## Background
A hobbyist sails on shallow park ponds with stony edges and wants a radio-controlled electric model boat. It must survive ordinary mistakes: running aground, nudging the bank, turning over. The owner already has 7.2 V, 3,600 mAh stick packs and a two-channel 27 MHz transmitter, and will keep using both.

## Goals
- Run for 0.4 h at 60 W on one pack, with the pack changed without tools.
- Go ahead and astern and steer both ways, under control out to 100 m. The helm position should be visible from the bank.
- Stop the motor if the radio signal is lost.
- Stay afloat after a capsize with every open space flooded.
- Run in water 100 mm deep.

## Constraints
- Volume: one boat a year.
- Parts and materials: under €200.
- Ready to sail, it fits a car shelf space of 700 × 320 × 500 mm high and weighs no more than 1.1 kg.
- Pack: 135 × 47 × 24 mm with rounded sides. Two leads leave one end, for a keyed two-pole plug rated at 15 A.
- The steering gear takes a 110 N knock from ahead, at 1 m/s, just below the hull, and 20 N sideways lower down at full helm.
- Striking the bottom at 3 m/s breaks nothing. Resetting by hand afterwards is acceptable.
- Fresh water, 5 to 30 °C, with spray over everything on board.
- The maker is a small model workshop. It has machine tools for metal, wood and plastics, sheet cutting and forming, several kinds of printing, laminating, thermoforming and small casting. Hobby, timber, metal and fastener dealers supply it.

---

## What the pond asks for

Three cases size the boat: flooding, grounding and full helm. A knock grows with speed (F = v√(km)), so if 1 m/s gives 110 N, a rigid rudder at 3 m/s would see about 330 N. No light hull should have to take that at its stern.

| Choice | Taken | Alternative and why it loses |
|---|---|---|
| Hull | Solid foam slab with open pockets | 1.5 mm ABS shell: about 2,200 cm² × 0.15 cm × 1.05 g/cm³ ≈ 350 g against 64 g, which takes the boat to 1.15 kg. It also needs a forming tool for one boat, and flotation inside |
| Thrust | 30 mm water propeller | 150 mm air propeller: ideal static thrust (2ρAP²)^⅓ at 43 W is 4 N, against 14 N in water, and it needs a guard |
| Rudder support | Own hinge on the transom | Blade on the servo's shaft: 110 N about 65 mm below it puts 7 N·m into a plastic servo |
| Below the hull | Fin that kicks up | Rigid blade: 330 N in a grounding |

## A slab that cannot be swamped

Expanded polystyrene at 20 kg/m³ gives a 64 g hull, so its volume is 3.2 litres. Fully under water it lifts 3.2 kg, against 0.87 kg for the whole boat. The hull is 520 mm long, 286 mm across the shoulders and 45 mm deep. The flat bottom covers about 540 cm² and the sides flare out above it, so the draught is below 867 / 540 = 1.61 cm, or 16 mm.

Foam carries load only over area, so hard parts reach it through wood, a long bond or a broad face. All bonds to it are epoxy, because solvent glue dissolves polystyrene.

The pack lies forward, to balance the shaft line and the steering gear at the stern. Hook-and-loop tape under it, 80 × 20 mm, replaces a strap: it peels when the nose is lifted and should hold about 35 N of lift when wet.

## Getting the shaft down to the water

The motor lies at deck level and drives directly. A gearbox would add cost and another wet bearing. The propeller's centre must sit 77 mm below the motor's axis. At 20° it ends up 211 mm aft of the motor's face, ahead of the rudder, and costs 6 % of the thrust (cos 20° = 0.94). At 12° the same drop would put it 361 mm aft, behind the transom.

The shaft is 4 mm stainless in two bronze bushes with 147 mm clear between them. On simple supports it whirls at about 21,000 rpm, above the motor's free 16,000. A 3 mm shaft would whirl at about 16,000.

A dogbone coupling takes up to 1.5 mm of offset and passes no thrust. Nylon washers at the bushes take the thrust instead. The propeller is left-handed, so running ahead tightens it on its thread; a lock nut holds it astern.

Two long screws pull a ribbed aluminium saddle onto the can, the can onto its seat and the mount onto a beech bed. The saddle is also the heat sink.

## A rudder that meets stones

The blade ends 20 mm below the hull's bottom. A separate fin is lapped on its starboard face on one M3 bolt. The nut is set so that the fin slips at 0.6 N·m, or 13 N at its heel 46 mm below the bolt. It swings 90° aft. When down it reaches 14 mm below the propeller's tips.

A knock on the blade itself goes through a brass hinge to a plywood pad:

- **Bracket screws.** They thread into a steel plate ahead of the pad, not into wood. Each lower screw sees about 110 × 34.5 / (2 × 18.5) = 103 N, or 30 MPa.
- **Foam.** Two plywood tongues, 80 × 28 mm, carry the load forward. Direct shear is 110 / (4 × 80 × 28) = 0.012 MPa. With the lever it peaks near 0.03, against roughly 0.1 that the foam bears.
- **Blade bolts.** The lower one carries 110 × 22 / 12 + 55 = 257 N, which is 32 MPa on the wood, with 3.9 mm of it left ahead of the hole. This is the spot to watch.

## Steering through a pin and slot

The servo stands 35 mm ahead of the hinge. A pin at 17 mm radius runs in a brass-lined slot under the tiller, so 45° at the servo gives 28° at the rudder. The tiller reaches 82 mm ahead of the hinge, and its tip moves 38 mm each way to show the helm.

| Axis | Needs | Has |
|---|---|---|
| Propeller | About 0.03 N·m at 60 W | 0.0043 × (8.3 − 1) = 0.031 N·m; 0.055 at the 14 A limit |
| Rudder | 20 N × 5.5 mm = 0.11 N·m | 0.12 × 18/17 = 0.127 N·m steady at centre; 0.12 × 25.9/5.1 = 0.61 N·m at full helm |
| Fin | Holds against the water, yields to a stone | Slips at 0.6 N·m |

The fin reaches 12 mm ahead of the hinge. Moved back by that much, the load would act at 17.5 mm and ask for 0.35 N·m, three times as much.

## One boat, so no tooling

| Pieces | Material | Process and what it asks |
|---|---|---|
| Hull | Foam | Routed from deck and bottom; every pocket opens up or down, with rounded corners |
| Pad, tongues, skeg, servo bearers, blade, fin | Plywood | Laser-cut flat shapes, drilled where screws or bolts go; varnished or painted |
| Motor bed, tiller | Beech | Sawn, then milled |
| Motor mount, propeller | PA12 | Nylon powder printing; curved shapes without a mould |
| Heat sink | Aluminium 6061-T6 | Milled |
| Stern tube; bushes | Brass C260; phosphor bronze | Turned and reamed |
| Propeller shaft; hinge pin | Stainless 316; 303 | Turned; the shaft is also ground |
| Hinge bracket; backing plate | Brass C260; stainless 304 | Laser-cut; one bent, one tapped |
| Hinge block, tiller liner | Brass C360 | Milled |
| Steering crank | Acetal | Laser-cut, drilled |
| Antenna tube | PVC | Sawn |

Bought: 540 motor, waterproof 25 A controller and servo, receiver, coupling, plugs, fuse with holder, tape and fasteners.

## Wires

The pack's leads arch over the deck to the plug, which is the only switch. The controller's 14 A limit plus 1 A for the servo equals the plug's 15 A. A short in wet wiring would draw far more and could start a fire, so the boat's positive lead runs through a 15 A blade fuse behind the plug, in a splash-proof holder. Throttle and servo leads run into the receiver's tied bag. The aerial wire climbs a 400 mm tube, since a metre-long upright whip would break the height limit.

## Building it and getting back in

1. Bond in the skeg, the stern tube with its bushes, and the motor bed.
2. Slide the shaft in from astern and set 0.1 mm of end play at the coupling.
3. Slide the motor and mount down the bed, then clamp the heat sink.
4. Fit the bearers, servo and crank.
5. Bond in the transom group, hang the rudder on its pin, and glue the tiller on over the drive pin.
6. Add controller, radio, aerial and pack, then the plugs and the fuse in their leads.

For service, with the pack out and the leads unplugged, two clamp screws and a grub screw free the motor. With the clip off and the hinge pin drawn upwards, the rudder moves 8 mm aft, lifts clear of the drive pin and comes away astern. Once its coupling cup is loosened, the shaft can follow.

## Check against the brief

| Target | Verdict |
|---|---|
| 700 × 320 × 500 mm | Met: 596 (fin up) × 286 × about 420 mm |
| 1.1 kg | Met on an estimate of 867 g; to be weighed |
| 100 mm of water | Met at rest: 55 mm of fin below the hull plus under 16 mm draught. Squat under way is to be tested |
| Afloat when flooded | Met: 3.2 kg of lift against 0.87 kg of boat |
| 0.4 h at 60 W | Not shown: a new pack's rating gives 3.6 × 7.2 / 60 = 0.43 h, just 8 % in hand, and a pack yields less than its rating at 8.3 A. Its capacity at that current is to be worked out, and a new and an aged pack are to be timed. Held at 12 A it is 0.3 h |
| Pack change without tools | Met, once each pack has its loop tape |
| Pack, plug, transmitter | They fit. With the motor at its limit and the servo stalled, plug and fuse carry their full 15 A. The plug's heat is to be tested, and so is the fuse's hold, since a blown fuse leaves the boat adrift |
| Spray, 5 to 30 °C | To be tested: the motor and plugs are open |
| Ahead, astern, both helms | Met: the controller reverses the motor, and the rudder turns 28° each way |
| Helm visible from the bank | To be tested at a distance |
| 110 N knock | To be tested, at the blade's lower bolt |
| 20 N at full helm | Met on servo torque: 0.11 N·m plus hinge friction, against 0.61 N·m at full helm. The bending of fin, blade and hinge is still to be worked out |
| Grounding at 3 m/s | Not met where the water is too shallow for the fin to help; the fin's own kick-up is to be tested |
| Nudging the bank | Not shown: at 1 m/s the boat brings 0.5 × 0.87 × 1² = 0.43 J, enough to crush about 4 cm³ of the bare foam bow at 0.1 MPa. A trial must tell whether the bow needs a bumper |
| Range, stop on lost signal | To be tested before launching |
| €200 | Not costed; parts and materials are to be priced before release. The mould-free hull, direct drive, standard motor and the owner's pack and transmitter serve it |

Weak spots I accept:

- The fin gives no relief from a sideways blow.
- Grease is the stern tube's only seal.
- The servo's bay cannot drain, hence the waterproof servo.
- About 17 W turns to heat, most of it in the motor (60 W in, 0.03 N·m × 1,424 rad/s = 43 W out), so its temperature needs a test.

## A bare propeller and unfused leads

These I don't accept:

- **Propeller and blade.** The fin does not guard the propeller in still shallower water, and a stone that reaches the fixed blade at 3 m/s puts 3 × 32 = 96 MPa on the wood at its lower bolt, more than plywood bears. A skid that slopes down aft, under the propeller, and ends above the fin's heel must lift propeller and blade over the stone, since an upright one would pass the same 330 N to the stern; its load on the foam, and a way past it for the shaft, which comes out astern, are to be worked out, and it adds some drag.
- **Leads ahead of the fuse.** The pack's own leads and about 45 mm of the boat's can still short and burn. Each pack needs a fuse in its positive lead, close to the cap; the packs are the owner's, who has yet to agree.

The model that follows has neither the skid nor the pack fuses yet, and that holds up its release.

design.py (build123d, millimetres) builds the pieces and their assembly, and ends with product, the parts list, where each made piece names the folder of its shop programs. Its other words: bodies: what moves as one, the first standing still; joins: how the copies of a body hold; joints: a tree, each at 0 in the pose drawn; holds_by: the pair that keeps a setting, or hand, or load; flexible: thin and springy; stops: copies that meet at the end of a range; loops: pins that close a linkage; cables: drawn only; order: each copy with the way it comes from, and how far; show: about six seconds of the product at work; along: threaded on before the wire is fixed; in_place: wound, tied or threaded where it sits; yearly: how many are made in a year; spec: the ratings, loads, sizes and flows of such a product; turn: leaves its place by turning; drives: what moves each axis; balances: it walks, flies, swims or balances. Part 1 of 2:

FILE: design.py
"""Radio-controlled model boat: carved foam hull, direct electric drive, tiller steering."""
import math

from build123d import *


# ---- Hull: x from the bow's tip, z from the deck, port is -y
DECK = 100  # above the rudder's heel
HULL_L = 520
HULL_DEPTH = 45
EDGE_R = 6  # round edge of the deck
RIM = 8  # depth at which the sides begin to curve in
# Waterlines: bow x, bulge of the forebody, shoulder x and y, waist x and y, transom y, stern corner radius
RIM_LINE = (0, 29, 239, 143, 305, 94, 71, 30)
BOTTOM_LINE = (75, 21, 243, 98, 305, 70, 32, 10)
TRENCH = [(100, 11), (122, 33), (296, 33), (426, 16)]
TRENCH_R = 8
TRENCH_DEPTH, POCKET_DEPTH, BAY_DEPTH = 13, 17, 24  # at the stern tube, under receiver and controller, beside the battery
RX_BAY_X = 366
CRADLE_DEPTH = 31  # under the battery and the motor bed
CRADLE_R = 5
POCKET_R = 3.5
GLUE = 0.1  # bond line

# ---- Battery: stick pack of six sub-C cells, along x from its forward end
PACK_X = 116
PACK_L, PACK_W, PACK_H = 135, 47, 24
CRADLE_W = 45.2  # the pack's round sides lie against its edges
PACK_CAP, PACK_SKIN, LINK_T = 20, 0.4, 0.2
CAP_GRIP = 0.04  # on the sleeve
CELL_D, CELL_L = 22.2, 43
CELL_Z, CELL_X = (PACK_L - 3 * CELL_L) / 2, (PACK_W - PACK_H) / 2
PACK_LEAD = (8, 2)  # where the leads leave the forward cap: across and above its middle
# Hook-and-loop tape under the pack's flat: wet, it holds about 35 N of lift and 75 N of shear, and it peels when the nose is raised
TAPE_L, TAPE_W, TAPE_T = 80, 20, 1.25  # each half, as pressed home when the caps lie on the cradle's floor
TAPE_BAY = (TAPE_L + 2 * POCKET_R, TAPE_W + 1)
TAPE_DEPTH = CRADLE_DEPTH - PACK_SKIN + 2 * TAPE_T

# ---- Drive line: z aft along the shaft from the motor's face, x to starboard, y up
MOTOR_FACE = (286, 0, 105)
SLOPE = 20
CAN_D, CAN_L, CAN_WALL = 35.8, 50, 0.9  # 540 frame
BOSS_D, BOSS_H = 13, 4.5
MOTOR_SHAFT_D, MOTOR_SHAFT_L = 3.175, 13
MOTOR_SCREWS = [(-12.5, 0), (12.5, 0)]  # 540 face: two M3 holes
TERMINAL_R, TERMINAL_L, TERMINAL_ANGLE, SOLDER_R = 11, 6, 125, 2
VENT_Z, VENT_W, VENT_L = -32, 4.5, 17
DIMPLE_R, END_SEAM = 14, 0.3  # the end cap's two dimpled holes, and its seam inside the can's rim
ROTOR_D, STACK_Z, STACK_L = 23, -30, 22
FLAT = 0.4  # under the grub screws

# Motor mount and its ribbed saddle
MOUNT_R = 21
MOUNT_PLAY = 0.25  # in hoop and end wall, so that the can lies on its seat alone
SEAT_W = 20  # the seat under the can, opposite the saddle and as long
PINCH = 1  # gap under the saddle's flanges: the screws draw the saddle onto the can, the can onto its seat and the mount onto the bed
MOUNT_BASE = 22  # below the axis
MOUNT_WALL, HOOP_W = 5, 5
SADDLE_L = 23
FLANGE_X, FLANGE_Y, FLANGE_T = 30, -7.5, 3  # reach, underside and thickness of the saddle's flanges
LEDGE_T = 3.5
SADDLE_FILLET = 3.5
RIBS, RIB_W, RIB_H = 8, 1.5, 1.5
SINK_L = (2 * RIBS - 1) * RIB_W
CLAMP_X, CLAMP_Z = 25.5, -SADDLE_L / 2  # the screws in the flanges
CLAMP_HOLE, SPOT_D, SPOT_Y = 3.9, 7.5, FLANGE_Y + FLANGE_T - 0.5
POST_W = 8
BED_X, BED_L = 252, 38
BED_W = 2 * (TRENCH[1][1] - GLUE)
RELIEF_W = 11  # for the bed's aft corners; the wall between the two reliefs is its stop
BED_PILOT, BED_PILOT_DEPTH = 2.5, 16.5

# Stern tube, shaft and coupling
TUBE_Z, TUBE_L, TUBE_D, TUBE_BORE = 37, 175, 7.938, 5.7  # 5/16 inch brass tube, its length
TUBE_HOLE = 8
MOUTH_L, MOUTH_W, MOUTH_DEPTH = 17, 15, 6.5  # wells for the epoxy where the tube leaves the foam
BUSH_D, BUSH_L, BUSH_PLAY = 6, 14, 0.03  # a slip fit for retaining compound, which leaves the thin tube unstressed
BUSH_FLANGE_D, BUSH_FLANGE = 7.7, 2
SHAFT_Z, SHAFT_L, SHAFT_D = 28, 200, 4
JOURNAL_D = SHAFT_D - 0.05
WASHER_T, END_PLAY = 0.8, 0.1  # set with a feeler gauge, so that the forward washer takes the thrust astern
AFT_WASHER_Z = TUBE_Z + TUBE_L + BUSH_FLANGE
FORE_WASHER_Z = TUBE_Z - BUSH_FLANGE - WASHER_T
NUT_Z, NUT_H = AFT_WASHER_Z + WASHER_T, 3.2
THREAD_L = SHAFT_Z + SHAFT_L - AFT_WASHER_Z
SHAFT_FLAT_L = 5.5
# Dogbone coupling: a cup on each shaft and a ball-ended link, which bears 1.5 mm of offset and passes no thrust
COUPLING_D, COUPLING_L, CUP_L = 10, 28, 13
COUPLING_Z = FORE_WASHER_Z - END_PLAY - COUPLING_L
COUPLING_BORE, CUP_SEAT = 3.2, 7.2  # for the 540 motor's shaft, and the depth of both shafts' bores
BALL_D, BALL_FLOAT, NECK_D, CROSS_PIN_D, CUP_SLOT, CUP_PLAY = 5, 0.5, 3, 1.5, 4.5, 0.05
BALL_SPAN = COUPLING_L - 2 * (CUP_SEAT + BALL_FLOAT) - BALL_D
GRUB_Z, GRUB_L = 3.5, 4  # from each cup's outer end
SKEG_X, SKEG_L, SKEG_T, SKEG_ROOT = 440, 40, 3, 10

# Propeller, left-handed, so that running ahead tightens it on its thread
PROP_Z = NUT_Z + NUT_H
PROP_D, PROP_PITCH, PROP_BLADES = 30, 28, 2
HUB_D, HUB_L, HUB_CONE = 10, 13, 6
INSERT_D, INSERT_L, INSERT_HOLE = 5.7, 8.1, 5.6  # M4 heat-set insert, 6.3 across its knurl and drawn at the knurl's root
BLADE_SECTIONS = [(3, 10, 2.4), (6.5, 12, 2), (9.5, 13.5, 1.6), (12, 12, 1.3), (14, 8, 1.1), (PROP_D / 2 - 0.1, 3.5, 1)]  # radius, chord, thickness

# ---- Steering servo, standard size: origin on its output under the lugs
SERVO_X = 499
SERVO_L, SERVO_W, SERVO_UP, SERVO_DOWN = 40, 20, 8, 28
SERVO_MID = -10  # the case's middle
LUGS_L, LUG_T, LUG_HOLE, LUG_PITCH = 55, 2.5, 4.4, (48, 10)
LUG_SCREWS = [(SERVO_MID + side * LUG_PITCH[0] / 2, side * LUG_PITCH[1] / 2) for side in (-1, 1)]  # forward to port, aft to starboard
COLLAR_D, COLLAR_H = 13, 1.2
SPLINE_D, SPLINE_H, SPLINE_TEETH = 5.9, 3, 25
SPLINE_TOP = SERVO_UP + COLLAR_H + SPLINE_H
HORN_D, HORN_T, HORN_TOP = 20, 2, SPLINE_TOP + 1.2
HORN_SCREW_DEPTH = 7.4
HORN_HOLES, SMALL_HOLE = [(-7, 0), (7, 0)], 2.4
SPARE_HOLES, SPARE_HOLE = [(0, -8), (0, 8)], 1.6
HORN_ARM = 17
CRANK_W, CRANK_T = 7.5, 6
CRANK_D, CRANK_PILOT, CRANK_BORE = 10.5, 1.8, 6.2
DRIVE_PIN_D, DRIVE_PIN_L, DRIVE_PIN_SWELL = 2.5, 12, 0.1  # grooved pin
SERVO_TURN = 45
SERVO_LEAD_Z = 4 - SERVO_DOWN
GROMMET = (3, 4, 3)  # round the lead: out of the case, across and high
SERVO_BAY_L = 45  # the foam bears on the case's sides
SERVO_CASE_X = SERVO_X + SERVO_MID  # the case's middle, on the hull
BEARER_L, FORE_BEARER_L, BEARER_T = 6.7, 10.7, 9  # each lies on a ledge of the foam
BEARER_ROOT = SERVO_L / 2 + 0.2  # from the case's middle to a bearer's inner edge
BEARER_PILOT, SMALL_PILOT = (LUG_PITCH[0] / 2 - BEARER_ROOT, LUG_PITCH[1] / 2), 1.6
NOTCH_DEPTH, NOTCH_Y, NOTCH_R = 4.4, 2.2, 2.5  # in the forward bearer, open to the well: grommet and lead go down through it
WELL, WELL_D = (465, 11.5), 8  # the servo's lead comes up here

# ---- Rudder: origin on the hinge pin's axis, at the heel
PIVOT_X, HINGE_Z = 534, 68
PAD_CORNERS, PAD_T = [(31, -12), (38, 20)], 6  # starboard half, about the hinge
TONGUE_Y, TONGUE_L, TONGUE_H, TONGUE_SLOT = 22, 80, 28, 6.35  # two tongues, let into the bottom, locate the pad and spread a knock on the rudder
TENON_Z, TENON_H = 6, 18  # above the bottom; it goes through the pad
BRACKET_T, BRACKET_W, BRACKET_R, EAR_R = 1.21, 24, 1.21, 4
BRACKET_SCREWS = [(x, y) for x in (-8, 8) for y in (-6, 6)]  # right through the pad, bedded in sealant
BRACKET_SCREW_D, BRACKET_PITCH, BRACKET_HOLE = 2.5, 0.45, 2.9  # M2.5
BACKING_T, BACKING_H, BACKING_ROOM = 3.04, 23, 0.4  # tapped plate ahead of the pad, as wide as the bracket and let into the bottom
BLOCK_H, BLOCK_W, BLOCK_L, BLOCK_PLAY = 22, 8, 14, 0.3
BRACKET_GAP = BLOCK_H + 2 * BLOCK_PLAY
BRACKET_H = BRACKET_GAP + 2 * BRACKET_T
BRACKET_REACH = PIVOT_X - HULL_L - PAD_T
EAR_ROOT = BRACKET_T + BRACKET_R + 3  # the ears taper from here
BOLT_X, BOLT_ZS, BOLT_HOLE = 10.5, (-6, 6), 2.2
BOLT_WASHER_T, BOLT_NUT_H = 0.3, 2.8
PIN_HOLE, PIN_D, PIN_HEAD_D, PIN_HEAD_H, PIN_L = 4, 3.97, 6, 1.5, 27.5
CLIP_D, CLIP_OUTER, CLIP_T, PIN_GRIP = 3.2, 7, 0.6, BRACKET_H + 0.5  # groove for a DIN 6799 E-clip 3.2
BLADE_T = 4
LEADING_X, NECK, HEAD_X = 5.5, (8, 84), (3.5, 31)  # the leading edge at the hinge and above it, and the head's two edges
REBATE_X = LEADING_X - 0.5
# Below the hull's bottom the blade goes on as a fin, lapped on its starboard face, which swings aft and up when it strikes the ground
KICK_R, KICK_Z, KICK_TURN = 10.5, 46, 90  # the lap round the fin's bolt, the bolt's height, and the swing, which lifts the fin above the propeller's tips
KICK_X = LEADING_X + KICK_R
KICK_HOLE, KICK_WASHER_T, KICK_NUT_H = 3.2, 0.8, 4  # M3
# The nut is set so that the fin slips at 0.6 N m, which is 13 N at the heel and ten times what the water asks: a wave washer then presses with about 250 N
WAVE_T, WAVE_GAP = 0.5, 0.7  # its strip, and its height as fitted, which leaves the wood room to swell and dry; drawn flat
STOP_X = (8, 13)  # the fin's lug, which lies under the hinge block's cheek when it is down
BALANCE_X, BALANCE_Z = -12, (46, 52)  # the fin reaches ahead of the hinge pin, which relieves the servo
TILLER_D, TILLER_X, TILLER_L = 8, -82, 115
TILLER_Z, TILLER_RISE = 127.5, 2.5  # height over the pivot, and the angle at which it rises aft
FORK_X, FORK_W, FORK_R = 12, BLADE_T + 2 * GLUE, 1.2
HOUSING_X, SHOULDER_X = HEAD_X[0] - 1.5, FORK_X + 1.5  # ahead of its fork the tiller is cut half through, and sits on the blade's shoulder
SLOT_X, SLOT_W, SLOT_ROOF = (-33, -15), DRIVE_PIN_D + 0.1, 0.5  # the drive pin's slot, with room for 60 degrees at the servo
LINER_WALL, LINER_H = 1, TILLER_D / 2 + SLOT_ROOF  # brass, so that the slot stays true when the tiller is wet
BLADE_TOP = [(x, TILLER_Z + up + x * math.tan(math.radians(TILLER_RISE))) for x, up in ((HEAD_X[0], 0), (SHOULDER_X, 0), (SHOULDER_X, TILLER_D / 2), (HEAD_X[1], TILLER_D / 2))]
BLADE_EDGE = [((30.8, 112), (34, 88)), ((39.5, 72), (47, 62)), ((48, 57), (47, 52)), ((34, 40), (KICK_X, KICK_Z - KICK_R))]  # trailing edge as arcs
KICK_TOP, KICK_AFT = KICK_Z + KICK_X - BLOCK_L, 39  # the fin's aft shoulder, which lies against the end of the cheek when it is up
HEEL_R = KICK_X - BALANCE_X  # the heel lies plumb under the bolt, so it only rises as it swings

# ---- Speed controller, a bought unit: origin in the middle of its board's underside
ESC_X, ESC_Y = 208, -59
ESC_POCKET, ESC_SEAT, ESC_SQUEEZE = (33, 39), 6, 0.5  # air round the case, and below that a seat in which the foam grips it
BOARD_W, BOARD_L, BOARD_T, BOARD_R = 26.5, 32.5, 1.6, 1
TRAY_W, TRAY_L, TRAY_WALL, TRAY_DOWN, TRAY_UP, LID_T = 30, 36, 1.5, 4.5, 6.5, 1.5
BOARD_LAND = 0.9
FET_XS, FET_Y, FET_SIZE = (-9, -3, 3, 9), 5.5, (4.9, 5.9, 1.5)  # the bridge's four MOSFETs
FET_TOP = BOARD_T + FET_SIZE[2]
FINS, FIN_T, FIN_GAP, FIN_H, FIN_BASE, FIN_L = 6, 1, 1.6, 7, 3, 23
FINS_W, FINS_Y = FINS * FIN_T + (FINS - 1) * FIN_GAP, 7.5
POWER_PADS = {"plus": (-2.6, -5.5), "minus": (2.6, -5.5), "yellow": (-8.5, -11.5), "blue": (3, -12)}
SIGNAL_PAD, SIGNAL_PITCH = (10.3, -4.5), 2.7
SIGNAL_PADS = [(SIGNAL_PAD[0], SIGNAL_PAD[1] + k * SIGNAL_PITCH) for k in (-1, 0, 1)]

# ---- Receiver in its bag: origin under its forward end
RX_X = 384
RX_L, RX_W, RX_H, RX_WALL = 36, 24, 13, 1
RX_PORTS, RX_PORT_Z = (-4.5, 5.5), 6  # throttle and steering sockets
RX_AERIAL = (-10, 8)
PLUG_L, PLUG_W, PLUG_T, PLUG_PITCH, PLUG_IN = 14, 8, 2.6, 2.54, 9  # three-pin servo plug
HEADER_PIN = 0.64
BAG_R = 3.5
FILM = 0.3  # the bag's film
BAG_ROWS = [(-20, 3, 17, 6, 15), (-16, 3, 17, 6, 15), (-10, 2, 30, 3.5, 18), (-4, 1, 33, 3.5, 15.5), (-1, 1, 34, 0, 15), (9, 1, 31, 0, 19), (19, 0, 32, 0, 16.5), (29, 0, 29, 0, 18), (37, 0, 27.5, 0, 15.5), (40.5, 0, 18, 3, 13)]  # x, middle y, width, bottom, top

# ---- Antenna
ANTENNA_FOOT = (326, -51, DECK)
ANTENNA_RAKE, ANTENNA_HEEL = 28.5, 7  # aft and inboard
ANTENNA_D, ANTENNA_BORE, ANTENNA_SUNK = 5, 3, 38
ANTENNA_L = 400
WIRE_HOLE, WIRE_HOLE_Z = 2.5, 4
TIP_L, TIP_STRETCH = 10, 0.4

# ---- Leads and plugs
POWER_D, MOTOR_LEAD_D, CORE_D, AERIAL_D = 3.2, 2.8, 1.1, 0.9
TAMIYA_AT, TAMIYA_WAY = (146, -27, 177), (32, -27, -17)
TAMIYA_L, TAMIYA_NECK, TAMIYA_SHROUD, TAMIYA_POLES = 45, 17, 16, (-3.1, 3.1)
BULLET_AT, BULLET_WAY = [(148, -38, 133), (149, -32, 129)], (12, 20, 11)
BULLET_L, BULLET_D = 26, 5.5
# Blade fuse in its holder, which both ends of the boat's positive lead enter from one side
FUSE_AT, FUSE_WAY = (205, -82, 140), (1, -2, 0)
FUSE_L, FUSE_W, FUSE_T, FUSE_POLES = 24, 18, 9, (-4, 4)
FUSE_IN, FUSE_GRIP, FUSE_BODY = 8, 5, (12, 4, 9)  # depth of the leads, length of the contacts, and the fuse's body

LOW = (Align.CENTER, Align.CENTER, Align.MIN)
HIGH = (Align.CENTER, Align.CENTER, Align.MAX)
SIN, COS, TAN = (f(math.radians(SLOPE)) for f in (math.sin, math.cos, math.tan))
DRIVE = Plane(MOTOR_FACE, x_dir=(0, 1, 0), z_dir=(COS, 0, -SIN)).location
ANTENNA = Pos(ANTENNA_FOOT) * Rot(0, ANTENNA_RAKE, 0) * Rot(-ANTENNA_HEEL, 0, 0)
ON_DECK = Pos(0, 0, DECK)
BED = Pos(BED_X, 0, DECK - CRADLE_DEPTH)
BOTTOM_Z = DECK - HULL_DEPTH


def under_shaft(x, drop):
    """Height at x of the line that runs parallel to the shaft, so far below it."""
    return MOTOR_FACE[2] - (x - MOTOR_FACE[0]) * TAN - drop / COS


def shaft_x(depth):
    """Where the shaft passes a level so far below the deck."""
    return MOTOR_FACE[0] + (MOTOR_FACE[2] - DECK + depth) / TAN


BED_H = [under_shaft(x, MOUNT_BASE) - DECK + CRADLE_DEPTH for x in (BED_X, BED_X + BED_L)]
BED_PILOTS = [BED.inverse() * DRIVE * Location((x, -MOUNT_BASE, CLAMP_Z), (-90, 0, 0)) for x in (-CLAMP_X, CLAMP_X)]


# ---------------------------------------------------------------- Hull

def waterline(t):
    """The hull's outline, from the rim (t = 0) to the flat bottom (t = 1); the sides are parabolas."""
    bow, bulge, shoulder_x, shoulder_y, waist_x, waist_y, transom_y, corner = (a + (b - a) * t * t for a, b in zip(RIM_LINE, BOTTOM_LINE))
    with BuildSketch(Plane.XY.offset(-RIM - (HULL_DEPTH - RIM) * t)) as outline:
        with BuildLine():
            FilletPolyline((waist_x, -waist_y), (HULL_L, -transom_y), (HULL_L, transom_y), (waist_x, waist_y), radius=corner)
            for side in (1, -1):
                shoulder = (shoulder_x, side * shoulder_y)
                TangentArc((waist_x, side * waist_y), shoulder, tangent=(waist_x - HULL_L, side * (waist_y - transom_y)))
                SagittaArc((bow, 0), shoulder, side * bulge)
        make_face()
    return outline.sketch


def trench(corners):
    with BuildSketch() as outline:
        Polygon(*[(x, -y) for x, y in corners], *corners[::-1], align=None)
        fillet(outline.vertices(), TRENCH_R)
    return outline.sketch


def rounded_bay(x0, x1, width, radius, y=0):
    with BuildSketch() as outline:
        with Locations(((x0 + x1) / 2, y)):
            RectangleRounded(x1 - x0, width, radius)
    return outline.sketch


def lead_well():
    with BuildSketch() as outline:
        with Locations((WELL[0], WELL[1] / 2)):
            SlotCenterToCenter(WELL[1], WELL_D, rotation=90)
    return outline.sketch


def deck_pockets():
    """Name, outline and depth of each pocket in the deck."""
    (x0, y0), (x1, y1) = TRENCH[-2:]
    bed_end = BED_X + BED_L
    return [
        ("trench", trench(TRENCH), TRENCH_DEPTH),
        ("receiver bay", trench([(RX_BAY_X, y0 + (y1 - y0) * (RX_BAY_X - x0) / (x1 - x0)), (x1, y1)]), POCKET_DEPTH),
        ("battery bay", trench([*TRENCH[:2], (bed_end, TRENCH[1][1])]), BAY_DEPTH),
        ("battery cradle", rounded_bay(PACK_X - CRADLE_R + 1, BED_X + CRADLE_R, CRADLE_W, CRADLE_R), CRADLE_DEPTH),
        ("seat of the motor bed", rounded_bay(BED_X - CRADLE_R, bed_end + GLUE, BED_W + 2 * GLUE, CRADLE_R), CRADLE_DEPTH),
        *[("relief for a corner of the bed", rounded_bay(bed_end - RELIEF_W, bed_end + CRADLE_R, RELIEF_W, CRADLE_R, side * (BED_W / 2 + GLUE - RELIEF_W / 2)), CRADLE_DEPTH) for side in (1, -1)],
        *[(name, rounded_bay(ESC_X - w / 2, ESC_X + w / 2, length, POCKET_R, ESC_Y), depth) for name, (w, length), depth in (
            ("controller pocket", ESC_POCKET, POCKET_DEPTH - ESC_SEAT),
            ("controller seat", (TRAY_W - 2 * ESC_SQUEEZE, TRAY_L - 2 * ESC_SQUEEZE), POCKET_DEPTH))],
        ("seat of the hook tape", rounded_bay(PACK_X + (PACK_L - TAPE_BAY[0]) / 2, PACK_X + (PACK_L + TAPE_BAY[0]) / 2, TAPE_BAY[1], POCKET_R), TAPE_DEPTH),
        ("well of the stern tube", rounded_bay(shaft_x(TRENCH_DEPTH), shaft_x(TRENCH_DEPTH) + MOUTH_L, MOUTH_W, POCKET_R), TRENCH_DEPTH + MOUTH_DEPTH),
        ("servo bay", rounded_bay(SERVO_CASE_X - SERVO_BAY_L / 2, SERVO_CASE_X + SERVO_BAY_L / 2, SERVO_W, POCKET_R), SERVO_DOWN),
        ("seats of the bearers", rounded_bay(SERVO_CASE_X - BEARER_ROOT - FORE_BEARER_L - GLUE, SERVO_CASE_X + BEARER_ROOT + BEARER_L + GLUE, SERVO_W, POCKET_R), BEARER_T),
        ("lead well", lead_well(), SERVO_DOWN),
    ]


def bottom_well():
    return Pos(0, 0, -HULL_DEPTH) * rounded_bay(shaft_x(HULL_DEPTH) - MOUTH_L, shaft_x(HULL_DEPTH), MOUTH_W, POCKET_R)


def skeg_slot():
    with BuildSketch(Plane.XY.offset(-HULL_DEPTH)) as outline:
        with Locations((SKEG_X + SKEG_L / 2, 0)):
            SlotCenterToCenter(SKEG_L, SKEG_T + 2 * GLUE)
    return outline.sketch


def tongue_slots():
    """Open to the bottom and to the transom."""
    with BuildSketch(Plane.XY.offset(-HULL_DEPTH)) as outline:
        with Locations((HULL_L - TONGUE_L / 2, TONGUE_Y), (HULL_L - TONGUE_L / 2, -TONGUE_Y)):
            SlotCenterToCenter(TONGUE_L, TONGUE_SLOT)
    return outline.sketch


def backing_pocket():
    """Open to the bottom and to the transom; epoxy fills it round the plate."""
    return Pos(0, 0, -HULL_DEPTH) * rounded_bay(HULL_L - BACKING_T - BACKING_ROOM, HULL_L + 2 * POCKET_R, BRACKET_W + 2 * POCKET_R, POCKET_R)


def make_hull():
    with BuildPart() as hull:
        extrude(waterline(0), RIM, dir=(0, 0, 1))
        fillet(hull.edges().group_by(Axis.Z)[-1], EDGE_R)
        loft([waterline(k / 12) for k in range(13)])
        for _, outline, depth in deck_pockets():
            extrude(outline, depth, dir=(0, 0, -1), mode=Mode.SUBTRACT)
        extrude(bottom_well(), MOUTH_DEPTH, dir=(0, 0, 1), mode=Mode.SUBTRACT)
        extrude(skeg_slot(), SKEG_ROOT, dir=(0, 0, 1), mode=Mode.SUBTRACT)
        extrude(tongue_slots(), TONGUE_H, dir=(0, 0, 1), mode=Mode.SUBTRACT)
        extrude(backing_pocket(), BACKING_H + BACKING_ROOM, dir=(0, 0, 1), mode=Mode.SUBTRACT)
        with Locations(ON_DECK.inverse() * DRIVE * Pos(0, 0, TUBE_Z)):
            Cylinder(TUBE_HOLE / 2, TUBE_L, align=LOW, mode=Mode.SUBTRACT)
        with Locations(ON_DECK.inverse() * ANTENNA):
            Cylinder(ANTENNA_D / 2 + GLUE / 2, 2 * ANTENNA_SUNK, mode=Mode.SUBTRACT)
    return hull.part


def skeg_outline():
    foot = [(x - SKEG_X, under_shaft(x, -TUBE_D / 2) - BOTTOM_Z) for x in (SKEG_X, SKEG_X + SKEG_L)]
    with BuildSketch() as outline:
        Polygon(*foot, (SKEG_L, SKEG_ROOT), (0, SKEG_ROOT), align=None)
    return outline.sketch


def make_skeg():
    with BuildPart() as skeg:
        extrude(skeg_outline(), SKEG_T, dir=(0, 0, 1))
    return skeg.part


# ---------------------------------------------------------------- Motor and its mounting

def make_motor():
    with BuildPart() as bead:  # of solder, round a lead's end
        Cylinder(SOLDER_R, MOTOR_LEAD_D + 0.4)
        fillet(bead.edges().filter_by(GeomType.CIRCLE), 1.2)
    with BuildPart() as motor:
        Cylinder(CAN_D / 2, CAN_L, align=HIGH)
        fillet(motor.edges().filter_by(GeomType.CIRCLE), 0.8)
        with Locations((0, 0, -3)):
            Cylinder(CAN_D / 2 - CAN_WALL, CAN_L - 5, align=HIGH, mode=Mode.SUBTRACT)
        Cylinder(BOSS_D / 2, BOSS_H, align=LOW)  # houses the aft sintered bush
        with Locations((0, 0, -CAN_L)):
            Cone(4, 5, 3, align=HIGH)  # houses the forward bush
        with BuildSketch(Plane.XY.offset(STACK_Z)):  # two ferrite arcs
            Circle(CAN_D / 2 - CAN_WALL / 2)
            Circle(ROTOR_D / 2 + 0.5, mode=Mode.SUBTRACT)
            Rectangle(10, CAN_D, mode=Mode.SUBTRACT)
        extrude(amount=STACK_L + 2)
        with Locations(Location((0, 0, 2 - CAN_L), (0, 0, TERMINAL_ANGLE))):
            with PolarLocations(8, 2):
                Box(8, 4, 8, align=LOW)  # brushes in their holders
        with Locations(Location((0, 0, -CAN_L), (0, 0, TERMINAL_ANGLE))):
            with PolarLocations(TERMINAL_R, 2):
                Box(0.5, 4.8, TERMINAL_L, align=HIGH)  # solder tags
                Box(3.5, 7.5, 1, align=HIGH)  # their insulating collars
                with Locations(Location((0, 0, SOLDER_R + 0.3 - TERMINAL_L), (0, 90, 0))):
                    add(bead.part)
        with BuildSketch(Plane.XY.offset(-CAN_L).rotated((0, 0, TERMINAL_ANGLE))):  # vents and staking notches of the end cap
            with PolarLocations(10.5, 4, start_angle=45):
                Circle(1.1)
            with PolarLocations(9, 2, start_angle=90):
                SlotOverall(6, 1.2, rotation=90)
            with PolarLocations(DIMPLE_R, 2, start_angle=110):
                Circle(0.9)
            with PolarLocations(CAN_D / 2, 4, start_angle=55):
                Rectangle(4, 4)
        extrude(amount=2, mode=Mode.SUBTRACT)
        with Locations(Location((0, 0, -CAN_L), (180, 0, -TERMINAL_ANGLE))):
            with PolarLocations(DIMPLE_R, 2, start_angle=90):
                CounterSinkHole(1.3, 2.5, 2, counter_sink_angle=120)
        with BuildSketch(Plane.XY.offset(-CAN_L)):  # seam of the end cap
            Circle(CAN_D / 2 - CAN_WALL)
            Circle(CAN_D / 2 - CAN_WALL - END_SEAM, mode=Mode.SUBTRACT)
        extrude(amount=END_SEAM, mode=Mode.SUBTRACT)
        with BuildSketch(Plane.XZ.rotated((0, 0, TERMINAL_ANGLE - 90))):  # cooling windows
            with Locations((0, VENT_Z - VENT_W / 2)):
                SlotOverall(VENT_L, VENT_W)
        extrude(amount=CAN_D, both=True, mode=Mode.SUBTRACT)
        Cylinder(MOTOR_SHAFT_D / 2 + 0.02, 3 * CAN_L, mode=Mode.SUBTRACT)
        with Locations(*MOTOR_SCREWS):
            Cylinder(1.5, 4, align=HIGH, mode=Mode.SUBTRACT)
    return motor.part


def make_motor_rotor():
    with BuildPart() as rotor:
        with Locations((0, 0, MOTOR_SHAFT_L)):
            Cylinder(MOTOR_SHAFT_D / 2, MOTOR_SHAFT_L + CAN_L + 4, align=HIGH)
        chamfer(rotor.edges().filter_by(GeomType.CIRCLE), 0.3)
        with Locations((0, MOTOR_SHAFT_D / 2 - FLAT, BOSS_H + 1.5)):
            Box(4, 1, MOTOR_SHAFT_L, align=(Align.CENTER, Align.MIN, Align.MIN), mode=Mode.SUBTRACT)
        with BuildSketch(Plane.XY.offset(STACK_Z)):  # three-pole lamination stack
            Circle(ROTOR_D / 2)
            Circle(ROTOR_D / 2 - 1.8, mode=Mode.SUBTRACT)
            with PolarLocations(ROTOR_D / 2 - 1, 3, start_angle=60):
                Rectangle(4, 2.5, mode=Mode.SUBTRACT)
            with PolarLocations(5, 3):
                Rectangle(10.6, 3.5)
            Circle(3.5)
        extrude(amount=STACK_L)
        with Locations((0, 0, 2.2 - CAN_L)):
            Cylinder(3.9, 10, align=LOW)  # commutator
        with Locations((0, 0, -3.2)):
            Cylinder(3, 2, align=HIGH)  # thrust collar
    return rotor.part


def make_motor_coil():
    """Wound round one pole of the rotor."""
    with BuildPart() as coil:
        with BuildSketch(Plane.YZ.offset(3.6)):
            with Locations((0, STACK_Z + STACK_L / 2)):
                RectangleRounded(9.5, STACK_L + 6, 3)
                Rectangle(3.5, STACK_L, mode=Mode.SUBTRACT)
        extrude(amount=4.7)
    return coil.part


def make_motor_mount():
    with BuildPart() as mount:
        with BuildSketch():  # end wall
            Circle(MOUNT_R)
            Rectangle(2 * MOUNT_R, MOUNT_BASE, align=(Align.CENTER, Align.MAX))
        extrude(amount=MOUNT_WALL)
        with BuildSketch(Plane.XY.offset(-SADDLE_L)):  # hoop
            Circle(MOUNT_R)
        extrude(amount=-HOOP_W)
        extrude(saddle(0), MOUNT_WALL, dir=(0, 0, 1))  # wall and hoop blend into their feet as the saddle does
        extrude(Pos(0, 0, -SADDLE_L) * saddle(0), HOOP_W, dir=(0, 0, -1))
        with Locations((0, FLANGE_Y, MOUNT_WALL)):
            Box(2 * FLANGE_X, LEDGE_T, MOUNT_WALL + SADDLE_L + HOOP_W, align=(Align.CENTER, Align.MAX, Align.MAX))  # ledges
        with Locations((0, FLANGE_Y, CLAMP_Z)):
            Box(2 * FLANGE_X, MOUNT_BASE + FLANGE_Y, POST_W, align=(Align.CENTER, Align.MAX, Align.CENTER))  # posts
        Cylinder(CAN_D / 2 + MOUNT_PLAY, CAN_L, align=HIGH, mode=Mode.SUBTRACT)
        with Locations((0, 0, -SADDLE_L - HOOP_W)):
            Cone(CAN_D / 2 + MOUNT_PLAY + 0.6, CAN_D / 2 + MOUNT_PLAY, 0.6, align=LOW, mode=Mode.SUBTRACT)  # lead-in
        with BuildSketch():  # seat of the 540 can
            Circle(MOUNT_R)
            Circle(CAN_D / 2, mode=Mode.SUBTRACT)
            Rectangle(SEAT_W, MOUNT_BASE, align=(Align.CENTER, Align.MAX), mode=Mode.INTERSECT)
        extrude(amount=-SADDLE_L)
        with Locations((0, FLANGE_Y, CLAMP_Z)):
            Box(2 * FLANGE_X, PINCH, SADDLE_L, align=(Align.CENTER, Align.MAX, Align.CENTER), mode=Mode.SUBTRACT)  # pinch gap
        Hole(BOSS_D / 2 + MOUNT_PLAY)  # for the 540 motor's boss
        with Locations(*MOTOR_SCREWS):
            Cylinder(1.5 + MOUNT_PLAY, MOUNT_WALL, align=LOW, mode=Mode.SUBTRACT)
        with Locations(*[Location((x, FLANGE_Y, CLAMP_Z), (-90, 0, 0)) for x in (-CLAMP_X, CLAMP_X)]):
            Hole(CLAMP_HOLE / 2)
    return mount.part


def saddle(inset):
    """Section of the motor's heat sink: through a rib (inset 0) or a groove (inset RIB_H)."""
    outer, inner, top = MOUNT_R - inset, CAN_D / 2, FLANGE_Y + FLANGE_T - inset
    with BuildSketch() as outline:
        with BuildLine():
            for side in (1, -1):
                FilletPolyline((side * outer, 0), (side * outer, top), (side * FLANGE_X, top), radius=SADDLE_FILLET + inset)
                Polyline((side * FLANGE_X, top), (side * FLANGE_X, FLANGE_Y), (side * inner, FLANGE_Y), (side * inner, 0))
            for radius in (outer, inner):
                CenterArc((0, 0), radius, 0, 180)
        make_face()
    return outline.sketch


def make_motor_heat_sink():
    with BuildPart() as sink:
        extrude(saddle(RIB_H), SINK_L, dir=(0, 0, 1))
        for k in range(RIBS):
            extrude(Pos(0, 0, 2 * k * RIB_W) * saddle(0), RIB_W, dir=(0, 0, 1))
        with Locations(*[Location((x, SPOT_Y, SINK_L / 2), (-90, 0, 0)) for x in (-CLAMP_X, CLAMP_X)]):
            Hole(CLAMP_HOLE / 2)
            Cylinder(SPOT_D / 2, MOUNT_R, align=LOW, mode=Mode.SUBTRACT)  # seats of the screw heads
    return sink.part


def make_motor_bed():
    with BuildPart() as bed:
        with BuildSketch(Plane.XZ):
            Polygon((0, 0), (BED_L, 0), (BED_L, BED_H[1]), (0, BED_H[0]), align=None)
        extrude(amount=BED_W / 2, both=True)
        with Locations(*BED_PILOTS):
            Hole(BED_PILOT / 2, BED_PILOT_DEPTH)
    return bed.part


# ---------------------------------------------------------------- Shaft line

def make_coupling_cup(bore):
    with BuildPart() as cup:
        Cylinder(COUPLING_D / 2, CUP_L, align=LOW)
        Hole(bore / 2)
        chamfer(cup.edges().filter_by(GeomType.CIRCLE), 0.4)
        with Locations((0, 0, CUP_L)):
            Hole(BALL_D / 2 + CUP_PLAY, CUP_L - CUP_SEAT)
            Box(COUPLING_D, CROSS_PIN_D + CUP_PLAY, CUP_SLOT, align=HIGH, mode=Mode.SUBTRACT)  # drives the link's cross pin
        with Locations(Location((0, 0, GRUB_Z), (-90, 0, 0))):
            Cylinder(1.5, COUPLING_D, align=LOW, mode=Mode.SUBTRACT)  # M3
    return cup.part


def make_coupling_link():
    with BuildPart() as link:
        with BuildSketch(Plane.YZ):
            with GridLocations(0, BALL_SPAN, 1, 2):
                Circle(BALL_D / 2)
            Rectangle(NECK_D, BALL_SPAN)
            Rectangle(BALL_D, BALL_SPAN + BALL_D - 0.2, align=(Align.MIN, Align.CENTER), mode=Mode.INTERSECT)
        revolve(axis=Axis.Z)
        with Locations((0, 0, BALL_SPAN / 2), (0, 0, -BALL_SPAN / 2)):
            Cylinder(CROSS_PIN_D / 2, COUPLING_D - 1, rotation=(0, 90, 0))
    return link.part


def make_stern_tube():
    with BuildPart() as tube:
        Cylinder(TUBE_D / 2, TUBE_L, align=LOW)
        chamfer(tube.edges().filter_by(GeomType.CIRCLE), 0.3)
        Hole(TUBE_BORE / 2)  # packed with grease
        with Locations(Pos(0, 0, TUBE_L), Rot(180, 0, 0)):
            Hole(BUSH_D / 2, BUSH_L + 1)
    return tube.part


def make_shaft_bush():
    with BuildPart() as bush:
        Cylinder((BUSH_D - BUSH_PLAY) / 2, BUSH_L, align=LOW)
        chamfer(bush.edges().group_by(Axis.Z)[-1], 0.3)
        Cylinder(BUSH_FLANGE_D / 2, BUSH_FLANGE, align=HIGH)
        Hole(SHAFT_D / 2)
    return bush.part


def make_propeller_shaft():
    with BuildPart() as shaft:
        Cylinder(JOURNAL_D / 2, SHAFT_L - THREAD_L, align=LOW)
        with Locations((0, 0, SHAFT_L)):
            Cylinder(SHAFT_D / 2, THREAD_L, align=HIGH)  # M4 for the propeller
        ends = shaft.edges().filter_by(GeomType.CIRCLE).sort_by(Axis.Z)
        chamfer([ends[0], ends[-1]], 0.4)
        with Locations((0, SHAFT_D / 2 - FLAT, 0)):
            Box(SHAFT_D, 1, SHAFT_FLAT_L, align=(Align.CENTER, Align.MIN, Align.MIN), mode=Mode.SUBTRACT)
    return shaft.part


def make_propeller():
    with BuildPart() as blade:
        for radius, chord, thickness in BLADE_SECTIONS:
            with BuildSketch(Plane.YZ.offset(radius)):
                with Locations((0, HUB_L / 2)):
                    Ellipse(chord / 2, thickness / 2, rotation=-math.degrees(math.atan(PROP_PITCH / (2 * math.pi * radius))))
        loft()
    with BuildPart() as propeller:
        with BuildSketch(Plane.XZ):
            with BuildLine():
                Polyline((0, HUB_L + HUB_CONE), (0, 0), (HUB_D / 2, 0), (HUB_D / 2, HUB_L))
                TangentArc((HUB_D / 2, HUB_L), (1, HUB_L + HUB_CONE), tangent=(0, 1))
                Line((1, HUB_L + HUB_CONE), (0, HUB_L + HUB_CONE))
            make_face()
        revolve(axis=Axis.Z)
        with PolarLocations(0, PROP_BLADES):
            add(blade.part)
        Cylinder(INSERT_HOLE / 2, HUB_L - 1, align=LOW, mode=Mode.SUBTRACT)
    return propeller.part


# ---------------------------------------------------------------- Steering

def make_servo():
    with BuildPart() as servo:
        with BuildSketch(Plane.XY.offset(-SERVO_DOWN)):
            with Locations((SERVO_MID, 0)):
                RectangleRounded(SERVO_L, SERVO_W, 1.2)
        extrude(amount=SERVO_DOWN + SERVO_UP)
        chamfer(servo.edges().group_by(Axis.Z)[-1], 0.6)
        with BuildSketch(Plane.XY.offset(-3), Plane.XY.offset(2 - SERVO_DOWN)):  # seams of the three-part case
            with Locations((SERVO_MID, 0)):
                Rectangle(SERVO_L + 1, SERVO_W + 1)
                RectangleRounded(SERVO_L - 0.5, SERVO_W - 0.5, 1, mode=Mode.SUBTRACT)
        extrude(amount=0.3, mode=Mode.SUBTRACT)
        with BuildSketch():  # lugs with open holes
            with Locations((SERVO_MID, 0)):
                RectangleRounded(LUGS_L, SERVO_W - 1, 1.5)
                with GridLocations(*LUG_PITCH, 2, 2):
                    Circle(LUG_HOLE / 2, mode=Mode.SUBTRACT)
                with GridLocations(LUGS_L - 2, LUG_PITCH[1], 2, 2):
                    Rectangle(4, 2.4, mode=Mode.SUBTRACT)
        extrude(amount=LUG_T)
        with BuildSketch(Plane.XZ):  # gussets
            with Locations((SERVO_MID, LUG_T)):
                Trapezoid(LUGS_L - 1, 2.5, 20, align=(Align.CENTER, Align.MIN))
        extrude(amount=0.7, both=True)
        with BuildSketch(Plane.XY.offset(SERVO_UP)):  # collar and gear cover
            Circle(COLLAR_D / 2)
            with Locations((-12, 0)):
                RectangleRounded(20, COLLAR_D, 1.5)
        extrude(amount=COLLAR_H)
        with Locations((0, 0, SERVO_UP + COLLAR_H)):
            Hole(SPLINE_D / 2 + 0.05, 5)
        with BuildSketch(Plane.YZ.offset(SERVO_MID - SERVO_L / 2)):  # the grommet seals round the lead's three cores
            with Locations((0, SERVO_LEAD_Z)):
                RectangleRounded(*GROMMET[1:], 0.8)
                SlotOverall(3 * CORE_D + 0.1, CORE_D + 0.1, mode=Mode.SUBTRACT)
        extrude(amount=-GROMMET[0])
    return servo.part


def spline():
    with BuildSketch(Plane.XY.offset(SPLINE_TOP)) as outline:
        Polygon(*[Vector(SPLINE_D / 2 - 0.25 * (k % 2), 0).rotate(Axis.Z, k * 180 / SPLINE_TEETH) for k in range(2 * SPLINE_TEETH)], align=None)
    return outline.sketch


def make_servo_output():
    with BuildPart() as output:
        extrude(spline(), -SPLINE_H + 0.3)
        with Locations((0, 0, SPLINE_TOP - SPLINE_H + 0.3)):
            Cylinder(SPLINE_D / 2, 5.2, align=HIGH)
        with Locations((0, 0, SPLINE_TOP)):
            Hole(1.5, HORN_SCREW_DEPTH)
    return output.part


def make_servo_horn():
    with BuildPart() as horn:
        with Locations((0, 0, HORN_TOP)):
            Cylinder(HORN_D / 2, HORN_T, align=HIGH)
            Cylinder(4.4, HORN_TOP - SERVO_UP - COLLAR_H - 0.4, align=HIGH)
            Hole(1.6)
            with Locations(*HORN_HOLES):
                Hole(SMALL_HOLE / 2)
            with Locations(*SPARE_HOLES):
                Hole(SPARE_HOLE / 2)
        extrude(spline(), -SPLINE_H, mode=Mode.SUBTRACT)
    return horn.part


def crank_outline():
    with BuildSketch() as outline:
        Circle(CRANK_D / 2)
        with Locations(((HORN_HOLES[0][0] + HORN_ARM) / 2, 0)):
            SlotCenterToCenter(HORN_ARM - HORN_HOLES[0][0], CRANK_W)
        fillet(outline.vertices().filter_by(lambda v: abs(v.X) < CRANK_D / 2 and abs(v.Y) > 1), 3)
    return outline.sketch


def make_steering_crank():
    """Screwed onto the horn, it carries the drive pin close under the tiller."""
    with BuildPart() as crank:
        extrude(crank_outline(), CRANK_T)
        Hole(CRANK_BORE / 2)  # the horn's screw is reached through here
        with Locations((HORN_ARM, 0)):
            Hole(DRIVE_PIN_D / 2)
        with Locations(*HORN_HOLES):
            Hole(CRANK_PILOT / 2)
    return crank.part


def bearer_outline(length, notched):
    """Along x from the edge that faces the servo's case."""
    with BuildSketch() as outline:
        Rectangle(length, SERVO_W - 2 * GLUE, align=(Align.MIN, Align.CENTER))
        fillet(outline.vertices().group_by(Axis.X)[-1], POCKET_R - GLUE)
        if notched:
            with Locations((NOTCH_DEPTH, NOTCH_Y)):
                RectangleRounded(2 * NOTCH_DEPTH, SERVO_W, NOTCH_R, align=(Align.MAX, Align.MAX), mode=Mode.SUBTRACT)
    return outline.sketch


def make_servo_bearer():
    with BuildPart() as bearer:
        extrude(bearer_outline(BEARER_L, notched=False), BEARER_T)
        with Locations(BEARER_PILOT):
            Hole(SMALL_PILOT / 2)
    return bearer.part


def make_fore_servo_bearer():
    with BuildPart() as bearer:
        extrude(bearer_outline(FORE_BEARER_L, notched=True), BEARER_T)
        with Locations(BEARER_PILOT):
            Hole(SMALL_PILOT / 2)
    return bearer.part


def pad_outline():
    with BuildSketch() as outline:
        Polygon(*PAD_CORNERS, *[(-x, y) for x, y in PAD_CORNERS[::-1]], align=None)
        fillet(outline.vertices(), 3)
    return outline.sketch


def mortise(side):
    with BuildSketch() as outline:
        with Locations((side * TONGUE_Y, BOTTOM_Z + TENON_Z + TENON_H / 2 - HINGE_Z)):
            Rectangle(PAD_T + 2 * GLUE, TENON_H + 2 * GLUE)
    return outline.sketch


def make_transom_pad():
    with BuildPart() as pad:
        extrude(pad_outline(), PAD_T)
        for side in (1, -1):
            extrude(mortise(side), PAD_T, mode=Mode.SUBTRACT)
        with Locations(*BRACKET_SCREWS):
            Hole(BRACKET_HOLE / 2)
    return pad.part


def backing_outline():
    with BuildSketch() as outline:
        with Locations((0, BOTTOM_Z - HINGE_Z)):
            RectangleRounded(BRACKET_W, BACKING_H, 1, align=(Align.CENTER, Align.MIN))
    return outline.sketch


def make_backing_plate():
    with BuildPart() as plate:
        extrude(backing_outline(), BACKING_T)
        with Locations(*BRACKET_SCREWS):
            Hole(BRACKET_SCREW_D / 2)  # tapped
    return plate.part


def tongue_outline():
    """From the foot of the transom; the corners that lead into hull and pad are chamfered."""
    with BuildSketch() as outline:
        Rectangle(TONGUE_L, TONGUE_H, align=(Align.MAX, Align.MIN))
        with Locations((0, TENON_Z)):
            Rectangle(PAD_T, TENON_H, align=(Align.MIN, Align.MIN))
        corners = outline.vertices().group_by(Axis.X)
        chamfer(corners[0] + corners[-1], 1)
    return outline.sketch


def make_transom_tongue():
    with BuildPart() as tongue:
        extrude(tongue_outline(), PAD_T, dir=(0, 0, 1))
    return tongue.part


def ear(root, pin):
    """One ear of the hinge bracket, along y from the bracket's back, straight up to the root and then tapering to the round end about its pin."""
    reach = math.hypot(BRACKET_W / 2, pin - root)
    touch = math.atan2(root - pin, BRACKET_W / 2) + math.acos(EAR_R / reach)
    x, y = EAR_R * math.cos(touch), pin + EAR_R * math.sin(touch)
    with BuildSketch() as outline:
        with BuildLine():
            Polyline((-x, y), (-BRACKET_W / 2, root), (-BRACKET_W / 2, 0), (BRACKET_W / 2, 0), (BRACKET_W / 2, root), (x, y))
            ThreePointArc((x, y), (0, pin + EAR_R), (-x, y))
        make_face()
    return outline.sketch


def make_hinge_bracket():
    with BuildPart() as bracket:
        with BuildSketch(Plane.YZ) as channel:
            Rectangle(BRACKET_H, BRACKET_REACH + EAR_R, align=(Align.CENTER, Align.MIN))
            fillet(channel.vertices().group_by(Axis.Y)[0], BRACKET_R + BRACKET_T)
            with Locations((0, BRACKET_T)):
                RectangleRounded(BRACKET_GAP, 2 * BRACKET_H, BRACKET_R, align=(Align.CENTER, Align.MIN), mode=Mode.SUBTRACT)
        extrude(amount=BRACKET_W / 2, both=True)
        extrude(Plane.XZ * ear(EAR_ROOT, BRACKET_REACH), BRACKET_H, both=True, mode=Mode.INTERSECT)
        with Locations(Location((0, 0, BRACKET_REACH), (90, 0, 0))):
            Hole(PIN_HOLE / 2)
        with Locations(*[(x, y, BRACKET_T) for x, y in BRACKET_SCREWS]):
            Hole(BRACKET_HOLE / 2, BRACKET_T)
    return bracket.part


def block_outline():
    with BuildSketch() as outline:
        Circle(BLOCK_W / 2)
        Rectangle(BLOCK_L, BLOCK_W, align=(Align.MIN, Align.CENTER))
    return outline.sketch


def make_hinge_block():
    with BuildPart() as block:
        extrude(block_outline(), BLOCK_H / 2, both=True)
        Hole(PIN_HOLE / 2)
        with Locations((REBATE_X, -BLADE_T / 2, 0)):  # the blade is bolted flat against the cheek that is left
            Box(BLOCK_L, BLOCK_W, BLOCK_H, align=(Align.MIN, Align.MIN, Align.CENTER), mode=Mode.SUBTRACT)
        with Locations(*[Location((BOLT_X, 0, z), (90, 0, 0)) for z in BOLT_ZS]):
            Hole(BOLT_HOLE / 2)
    return block.part


def make_hinge_pin():
    with BuildPart() as pin:
        Cylinder(PIN_D / 2, PIN_L, align=HIGH)
        chamfer(pin.edges().group_by(Axis.Z)[0], 0.3)
        Cylinder(PIN_HEAD_D / 2, PIN_HEAD_H, align=LOW)
        with BuildSketch(Plane.XY.offset(-PIN_GRIP)):
            Circle(PIN_D)
            Circle(CLIP_D / 2, mode=Mode.SUBTRACT)
        extrude(amount=-CLIP_T - 0.05, mode=Mode.SUBTRACT)
    return pin.part


def blade_outline():
    with BuildSketch() as outline:
        with BuildLine():
            start = BLADE_TOP[-1]
            for middle, end in BLADE_EDGE:
                ThreePointArc(start, middle, end)
                start = end
            RadiusArc(start, (LEADING_X, KICK_Z), KICK_R)
            Polyline((LEADING_X, KICK_Z), (LEADING_X, HINGE_Z + BRACKET_H / 2), NECK)
            TangentArc(NECK, BLADE_TOP[0], tangent=(0, 1))
            Polyline(*BLADE_TOP)
        make_face()
        with Locations(*[(BOLT_X, HINGE_Z + z) for z in BOLT_ZS]):
            Circle(BOLT_HOLE / 2, mode=Mode.SUBTRACT)
        with Locations((KICK_X, KICK_Z)):
            Circle(KICK_HOLE / 2, mode=Mode.SUBTRACT)
    return outline.sketch


def make_rudder_blade():
    with BuildPart() as blade:
        extrude(blade_outline(), BLADE_T, dir=(0, 0, 1))
    return blade.part


def fin_outline():
    cheek = HINGE_Z - BLOCK_H / 2
    with BuildSketch() as outline:
        with BuildLine():
            RadiusArc((KICK_X, 0), (BALANCE_X, HEEL_R), HEEL_R)
            Polyline((BALANCE_X, HEEL_R), (BALANCE_X, BALANCE_Z[0]), (STOP_X[0], BALANCE_Z[1]), (STOP_X[0], cheek), (STOP_X[1], cheek),
                     (KICK_X, KICK_TOP), (KICK_AFT, KICK_TOP), (KICK_X, 0))
        make_face()
        with Locations((KICK_X, KICK_Z)):
            Circle(KICK_R)
            Circle(KICK_HOLE / 2, mode=Mode.SUBTRACT)
    return outline.sketch

def make_rudder_fin():
    with BuildPart() as fin:
        extrude(fin_outline(), BLADE_T, dir=(0, 0, 1))
    return fin.part


def pin_slot(wall=0):
    """The drive pin's slot, or an outline so far outside it."""
    with BuildSketch() as outline:
        with Locations((sum(SLOT_X) / 2, 0)):
            SlotOverall(SLOT_X[1] - SLOT_X[0] + 2 * wall, SLOT_W + 2 * wall)
    return outline.sketch


def make_tiller():
    with BuildPart() as tiller:
        with BuildSketch(Plane.YZ.offset(TILLER_X)):
            Circle(TILLER_D / 2)
        extrude(amount=TILLER_L)
        extrude(rounded_bay(HOUSING_X, TILLER_L, FORK_W, FORK_R), -TILLER_D, mode=Mode.SUBTRACT)
        extrude(rounded_bay(FORK_X, TILLER_L, FORK_W, FORK_R), TILLER_D, mode=Mode.SUBTRACT)
        extrude(Pos(0, 0, SLOT_ROOF) * pin_slot(LINER_WALL + GLUE / 2), -TILLER_D, mode=Mode.SUBTRACT)
    return tiller.part


def make_tiller_liner():
    with BuildPart() as liner:
        extrude(pin_slot(LINER_WALL), LINER_H)
        extrude(pin_slot(), LINER_H, mode=Mode.SUBTRACT)
    return liner.part


# ---------------------------------------------------------------- Speed controller

def make_controller_board():
    """With the MOSFETs that the heat sink lies on."""
    with BuildPart() as board:
        with BuildSketch():
            RectangleRounded(BOARD_W, BOARD_L, BOARD_R)
        extrude(amount=BOARD_T)
        with Locations(*[(x, FET_Y, BOARD_T) for x in FET_XS]):
            Box(*FET_SIZE, align=LOW)
    return board.part


def make_controller_tray():
    with BuildPart() as tray:
        with BuildSketch(Plane.XY.offset(-TRAY_DOWN)):
            RectangleRounded(TRAY_W, TRAY_L, 2.5)
        extrude(amount=TRAY_DOWN + TRAY_UP)
        with BuildSketch():
            RectangleRounded(TRAY_W - 2 * TRAY_WALL, TRAY_L - 2 * TRAY_WALL, BOARD_R)
        extrude(amount=TRAY_UP, mode=Mode.SUBTRACT)
        with BuildSketch():  # room under the board, inside its ledge
            RectangleRounded(BOARD_W - 2 * BOARD_LAND, BOARD_L - 2 * BOARD_LAND, BOARD_R)
        extrude(amount=TRAY_WALL - TRAY_DOWN, mode=Mode.SUBTRACT)
    return tray.part


def make_controller_lid():
    with BuildPart() as lid:
        with BuildSketch(Plane.XY.offset(TRAY_UP)):
            RectangleRounded(TRAY_W, TRAY_L, 2.5)
        extrude(amount=LID_T)
        chamfer(lid.edges().group_by(Axis.Z)[-1], 0.5)
        with BuildSketch(Plane.XY.offset(TRAY_UP)):  # the skirt centres the lid and holds the board down
            RectangleRounded(BOARD_W, BOARD_L, BOARD_R)
            Rectangle(BOARD_W - 2 * BOARD_LAND, BOARD_L - 2 * BOARD_LAND, mode=Mode.SUBTRACT)
        extrude(amount=BOARD_T - TRAY_UP)
        with BuildSketch(Plane.XY.offset(TRAY_UP)):
            with Locations((0, FINS_Y)):
                Rectangle(FIN_L + 0.6, FINS_W + 0.6)
            with Locations(*POWER_PADS.values()):
                Circle(POWER_D / 2 + 0.4)
            with Locations(SIGNAL_PAD):
                SlotCenterToCenter(2 * SIGNAL_PITCH, 2.4, rotation=90)
        extrude(amount=LID_T, mode=Mode.SUBTRACT)
    return lid.part


def make_controller_potting():
    """Poured over the board, up to the roots of the fins: it seals the lid and anchors the leads."""
    with BuildPart() as potting:
        with BuildSketch(Plane.XY.offset(BOARD_T)):
            Rectangle(BOARD_W - 2 * BOARD_LAND, BOARD_L - 2 * BOARD_LAND)
            for name, at in POWER_PADS.items():
                with Locations(at):
                    Circle((POWER_D if name in ("plus", "minus") else MOTOR_LEAD_D) / 2, mode=Mode.SUBTRACT)
            with Locations(*SIGNAL_PADS):
                Circle(CORE_D / 2, mode=Mode.SUBTRACT)
        extrude(amount=FET_SIZE[2] + FIN_BASE)
        with Locations(*[(x, FET_Y, BOARD_T) for x in FET_XS]):
            Box(*FET_SIZE, align=LOW, mode=Mode.SUBTRACT)
        with Locations((0, FINS_Y, FET_TOP)):
            Box(FIN_L, FINS_W, FIN_BASE, align=LOW, mode=Mode.SUBTRACT)
    return potting.part


def make_controller_heat_sink():
    with BuildPart() as sink:
        Box(FIN_L, FINS_W, FIN_BASE, align=LOW)
        with Locations((0, 0, FIN_BASE)):
            with GridLocations(0, FIN_T + FIN_GAP, 1, FINS):
                Box(FIN_L, FIN_T, FIN_H, align=LOW)
    return sink.part


def make_slab(length, width, height):
    with BuildPart() as slab:
        Box(length, width, height, align=LOW)
    return slab.part


# ---------------------------------------------------------------- Battery, plugs and radio

def make_cell_stick():
    """Three sub-C cells, welded end to end."""
    with BuildPart() as stick:
        with Locations(*[(0, 0, k * CELL_L) for k in range(3)]):
            Cylinder(CELL_D / 2, CELL_L - 0.6, align=LOW)
        fillet(stick.edges().filter_by(GeomType.CIRCLE), 0.6)
        Cylinder(5, 3 * CELL_L, align=LOW)
    return stick.part


def make_battery_sleeve():
    with BuildPart() as sleeve:
        with BuildSketch(Plane.XY.offset(CELL_Z)):
            SlotCenterToCenter(2 * CELL_X, PACK_H - 2 * PACK_SKIN)
            SlotCenterToCenter(2 * CELL_X, CELL_D, mode=Mode.SUBTRACT)
        extrude(amount=3 * CELL_L)
    return sleeve.part


def make_battery_cap(outlets):
    with BuildPart() as cap:
        with BuildSketch():
            SlotOverall(PACK_W, PACK_H)
        extrude(amount=PACK_CAP)
        fillet(cap.edges().group_by(Axis.Z)[0], 2.5)
        with BuildSketch(Plane.XY.offset(CELL_Z - LINK_T)):
            SlotCenterToCenter(2 * CELL_X, PACK_H - 2 * PACK_SKIN - CAP_GRIP)
        extrude(amount=PACK_CAP, mode=Mode.SUBTRACT)
        if outlets:
            with Locations(*[(side * PACK_LEAD[0], PACK_LEAD[1]) for side in (1, -1)]):
                Hole(POWER_D / 2 + 0.2)
    return cap.part


def tamiya_prongs(play):
    """One square and one round prong key the plug."""
    with BuildSketch(Plane.XY.offset(TAMIYA_NECK)) as outline:
        with Locations((TAMIYA_POLES[0], 0)):
            Rectangle(5.4 + play, 5.4 + play)
        with Locations((TAMIYA_POLES[1], 0)):
            Circle(2.7 + play / 2)
    return outline.sketch


def make_battery_plug():
    with BuildPart() as plug:
        with BuildSketch():
            RectangleRounded(12.5, 6.5, 1)
        extrude(amount=TAMIYA_NECK)
        with Locations((0, 3.25), (0, -3.25)):
            Cylinder(0.9, TAMIYA_NECK - 6, align=LOW, mode=Mode.SUBTRACT)  # grooves between the two poles
        extrude(tamiya_prongs(0), TAMIYA_SHROUD - 4)
        with BuildSketch(Plane.YZ):  # ramped catch
            Polygon((3, TAMIYA_NECK - 5), (4.6, TAMIYA_NECK - 5), (3, TAMIYA_NECK - 1), align=None)
        extrude(amount=1.5, both=True)
        with Locations(*[(x, 0) for x in TAMIYA_POLES]):
            Hole(POWER_D / 2 + 0.2)
    return plug.part


def make_controller_plug():
    with BuildPart() as plug:
        with BuildSketch(Plane.XY.offset(TAMIYA_NECK)):
            RectangleRounded(14.5, 8.5, 1)
        extrude(amount=TAMIYA_SHROUD)
        with BuildSketch(Plane.XY.offset(TAMIYA_NECK)):
            RectangleRounded(13, 7, 1)
        extrude(amount=TAMIYA_L - TAMIYA_NECK)
        with Locations((0, 3.5, TAMIYA_L), (0, -3.5, TAMIYA_L)):
            Cylinder(0.9, TAMIYA_L - TAMIYA_NECK - TAMIYA_SHROUD - 4, align=HIGH, mode=Mode.SUBTRACT)  # grooves between the two poles
        with Locations((0, 4.2, TAMIYA_NECK + 2)):
            Box(4, 1.8, TAMIYA_SHROUD + 2, align=(Align.CENTER, Align.MIN, Align.MIN))  # latch
        extrude(tamiya_prongs(0.1), TAMIYA_SHROUD - 4, mode=Mode.SUBTRACT)
        with Locations(*[(x, 0, TAMIYA_L) for x in TAMIYA_POLES]):
            Hole(POWER_D / 2 + 0.2)
    return plug.part


def make_tube(outer, bore, length):
    with BuildPart() as tube:
        Cylinder(outer / 2, length, align=LOW)
        Hole(bore / 2)
    return tube.part


def make_contact(diameter, length):
    """A pin in its spring socket, with a crimp barrel at each end."""
    with BuildPart() as contact:
        Cylinder(diameter / 2, length, align=LOW)
        with Locations(Pos(0, 0, length), Rot(180, 0, 0)):
            Hole(diameter / 2 - 0.3, 3)
    return contact.part


def make_fuse_holder():
    with BuildPart() as holder:
        with BuildSketch():
            RectangleRounded(FUSE_W, FUSE_T, 2)
        extrude(amount=FUSE_L)
        chamfer(holder.edges().group_by(Axis.Z)[-1], 0.6)
        with Locations(*[(x, 0, 0) for x in FUSE_POLES]):
            Cylinder(POWER_D / 2 + 0.2, FUSE_IN + FUSE_GRIP, align=LOW, mode=Mode.SUBTRACT)
        with Locations((0, 0, FUSE_IN + FUSE_GRIP)):
            Box(*FUSE_BODY, align=LOW, mode=Mode.SUBTRACT)
    return holder.part
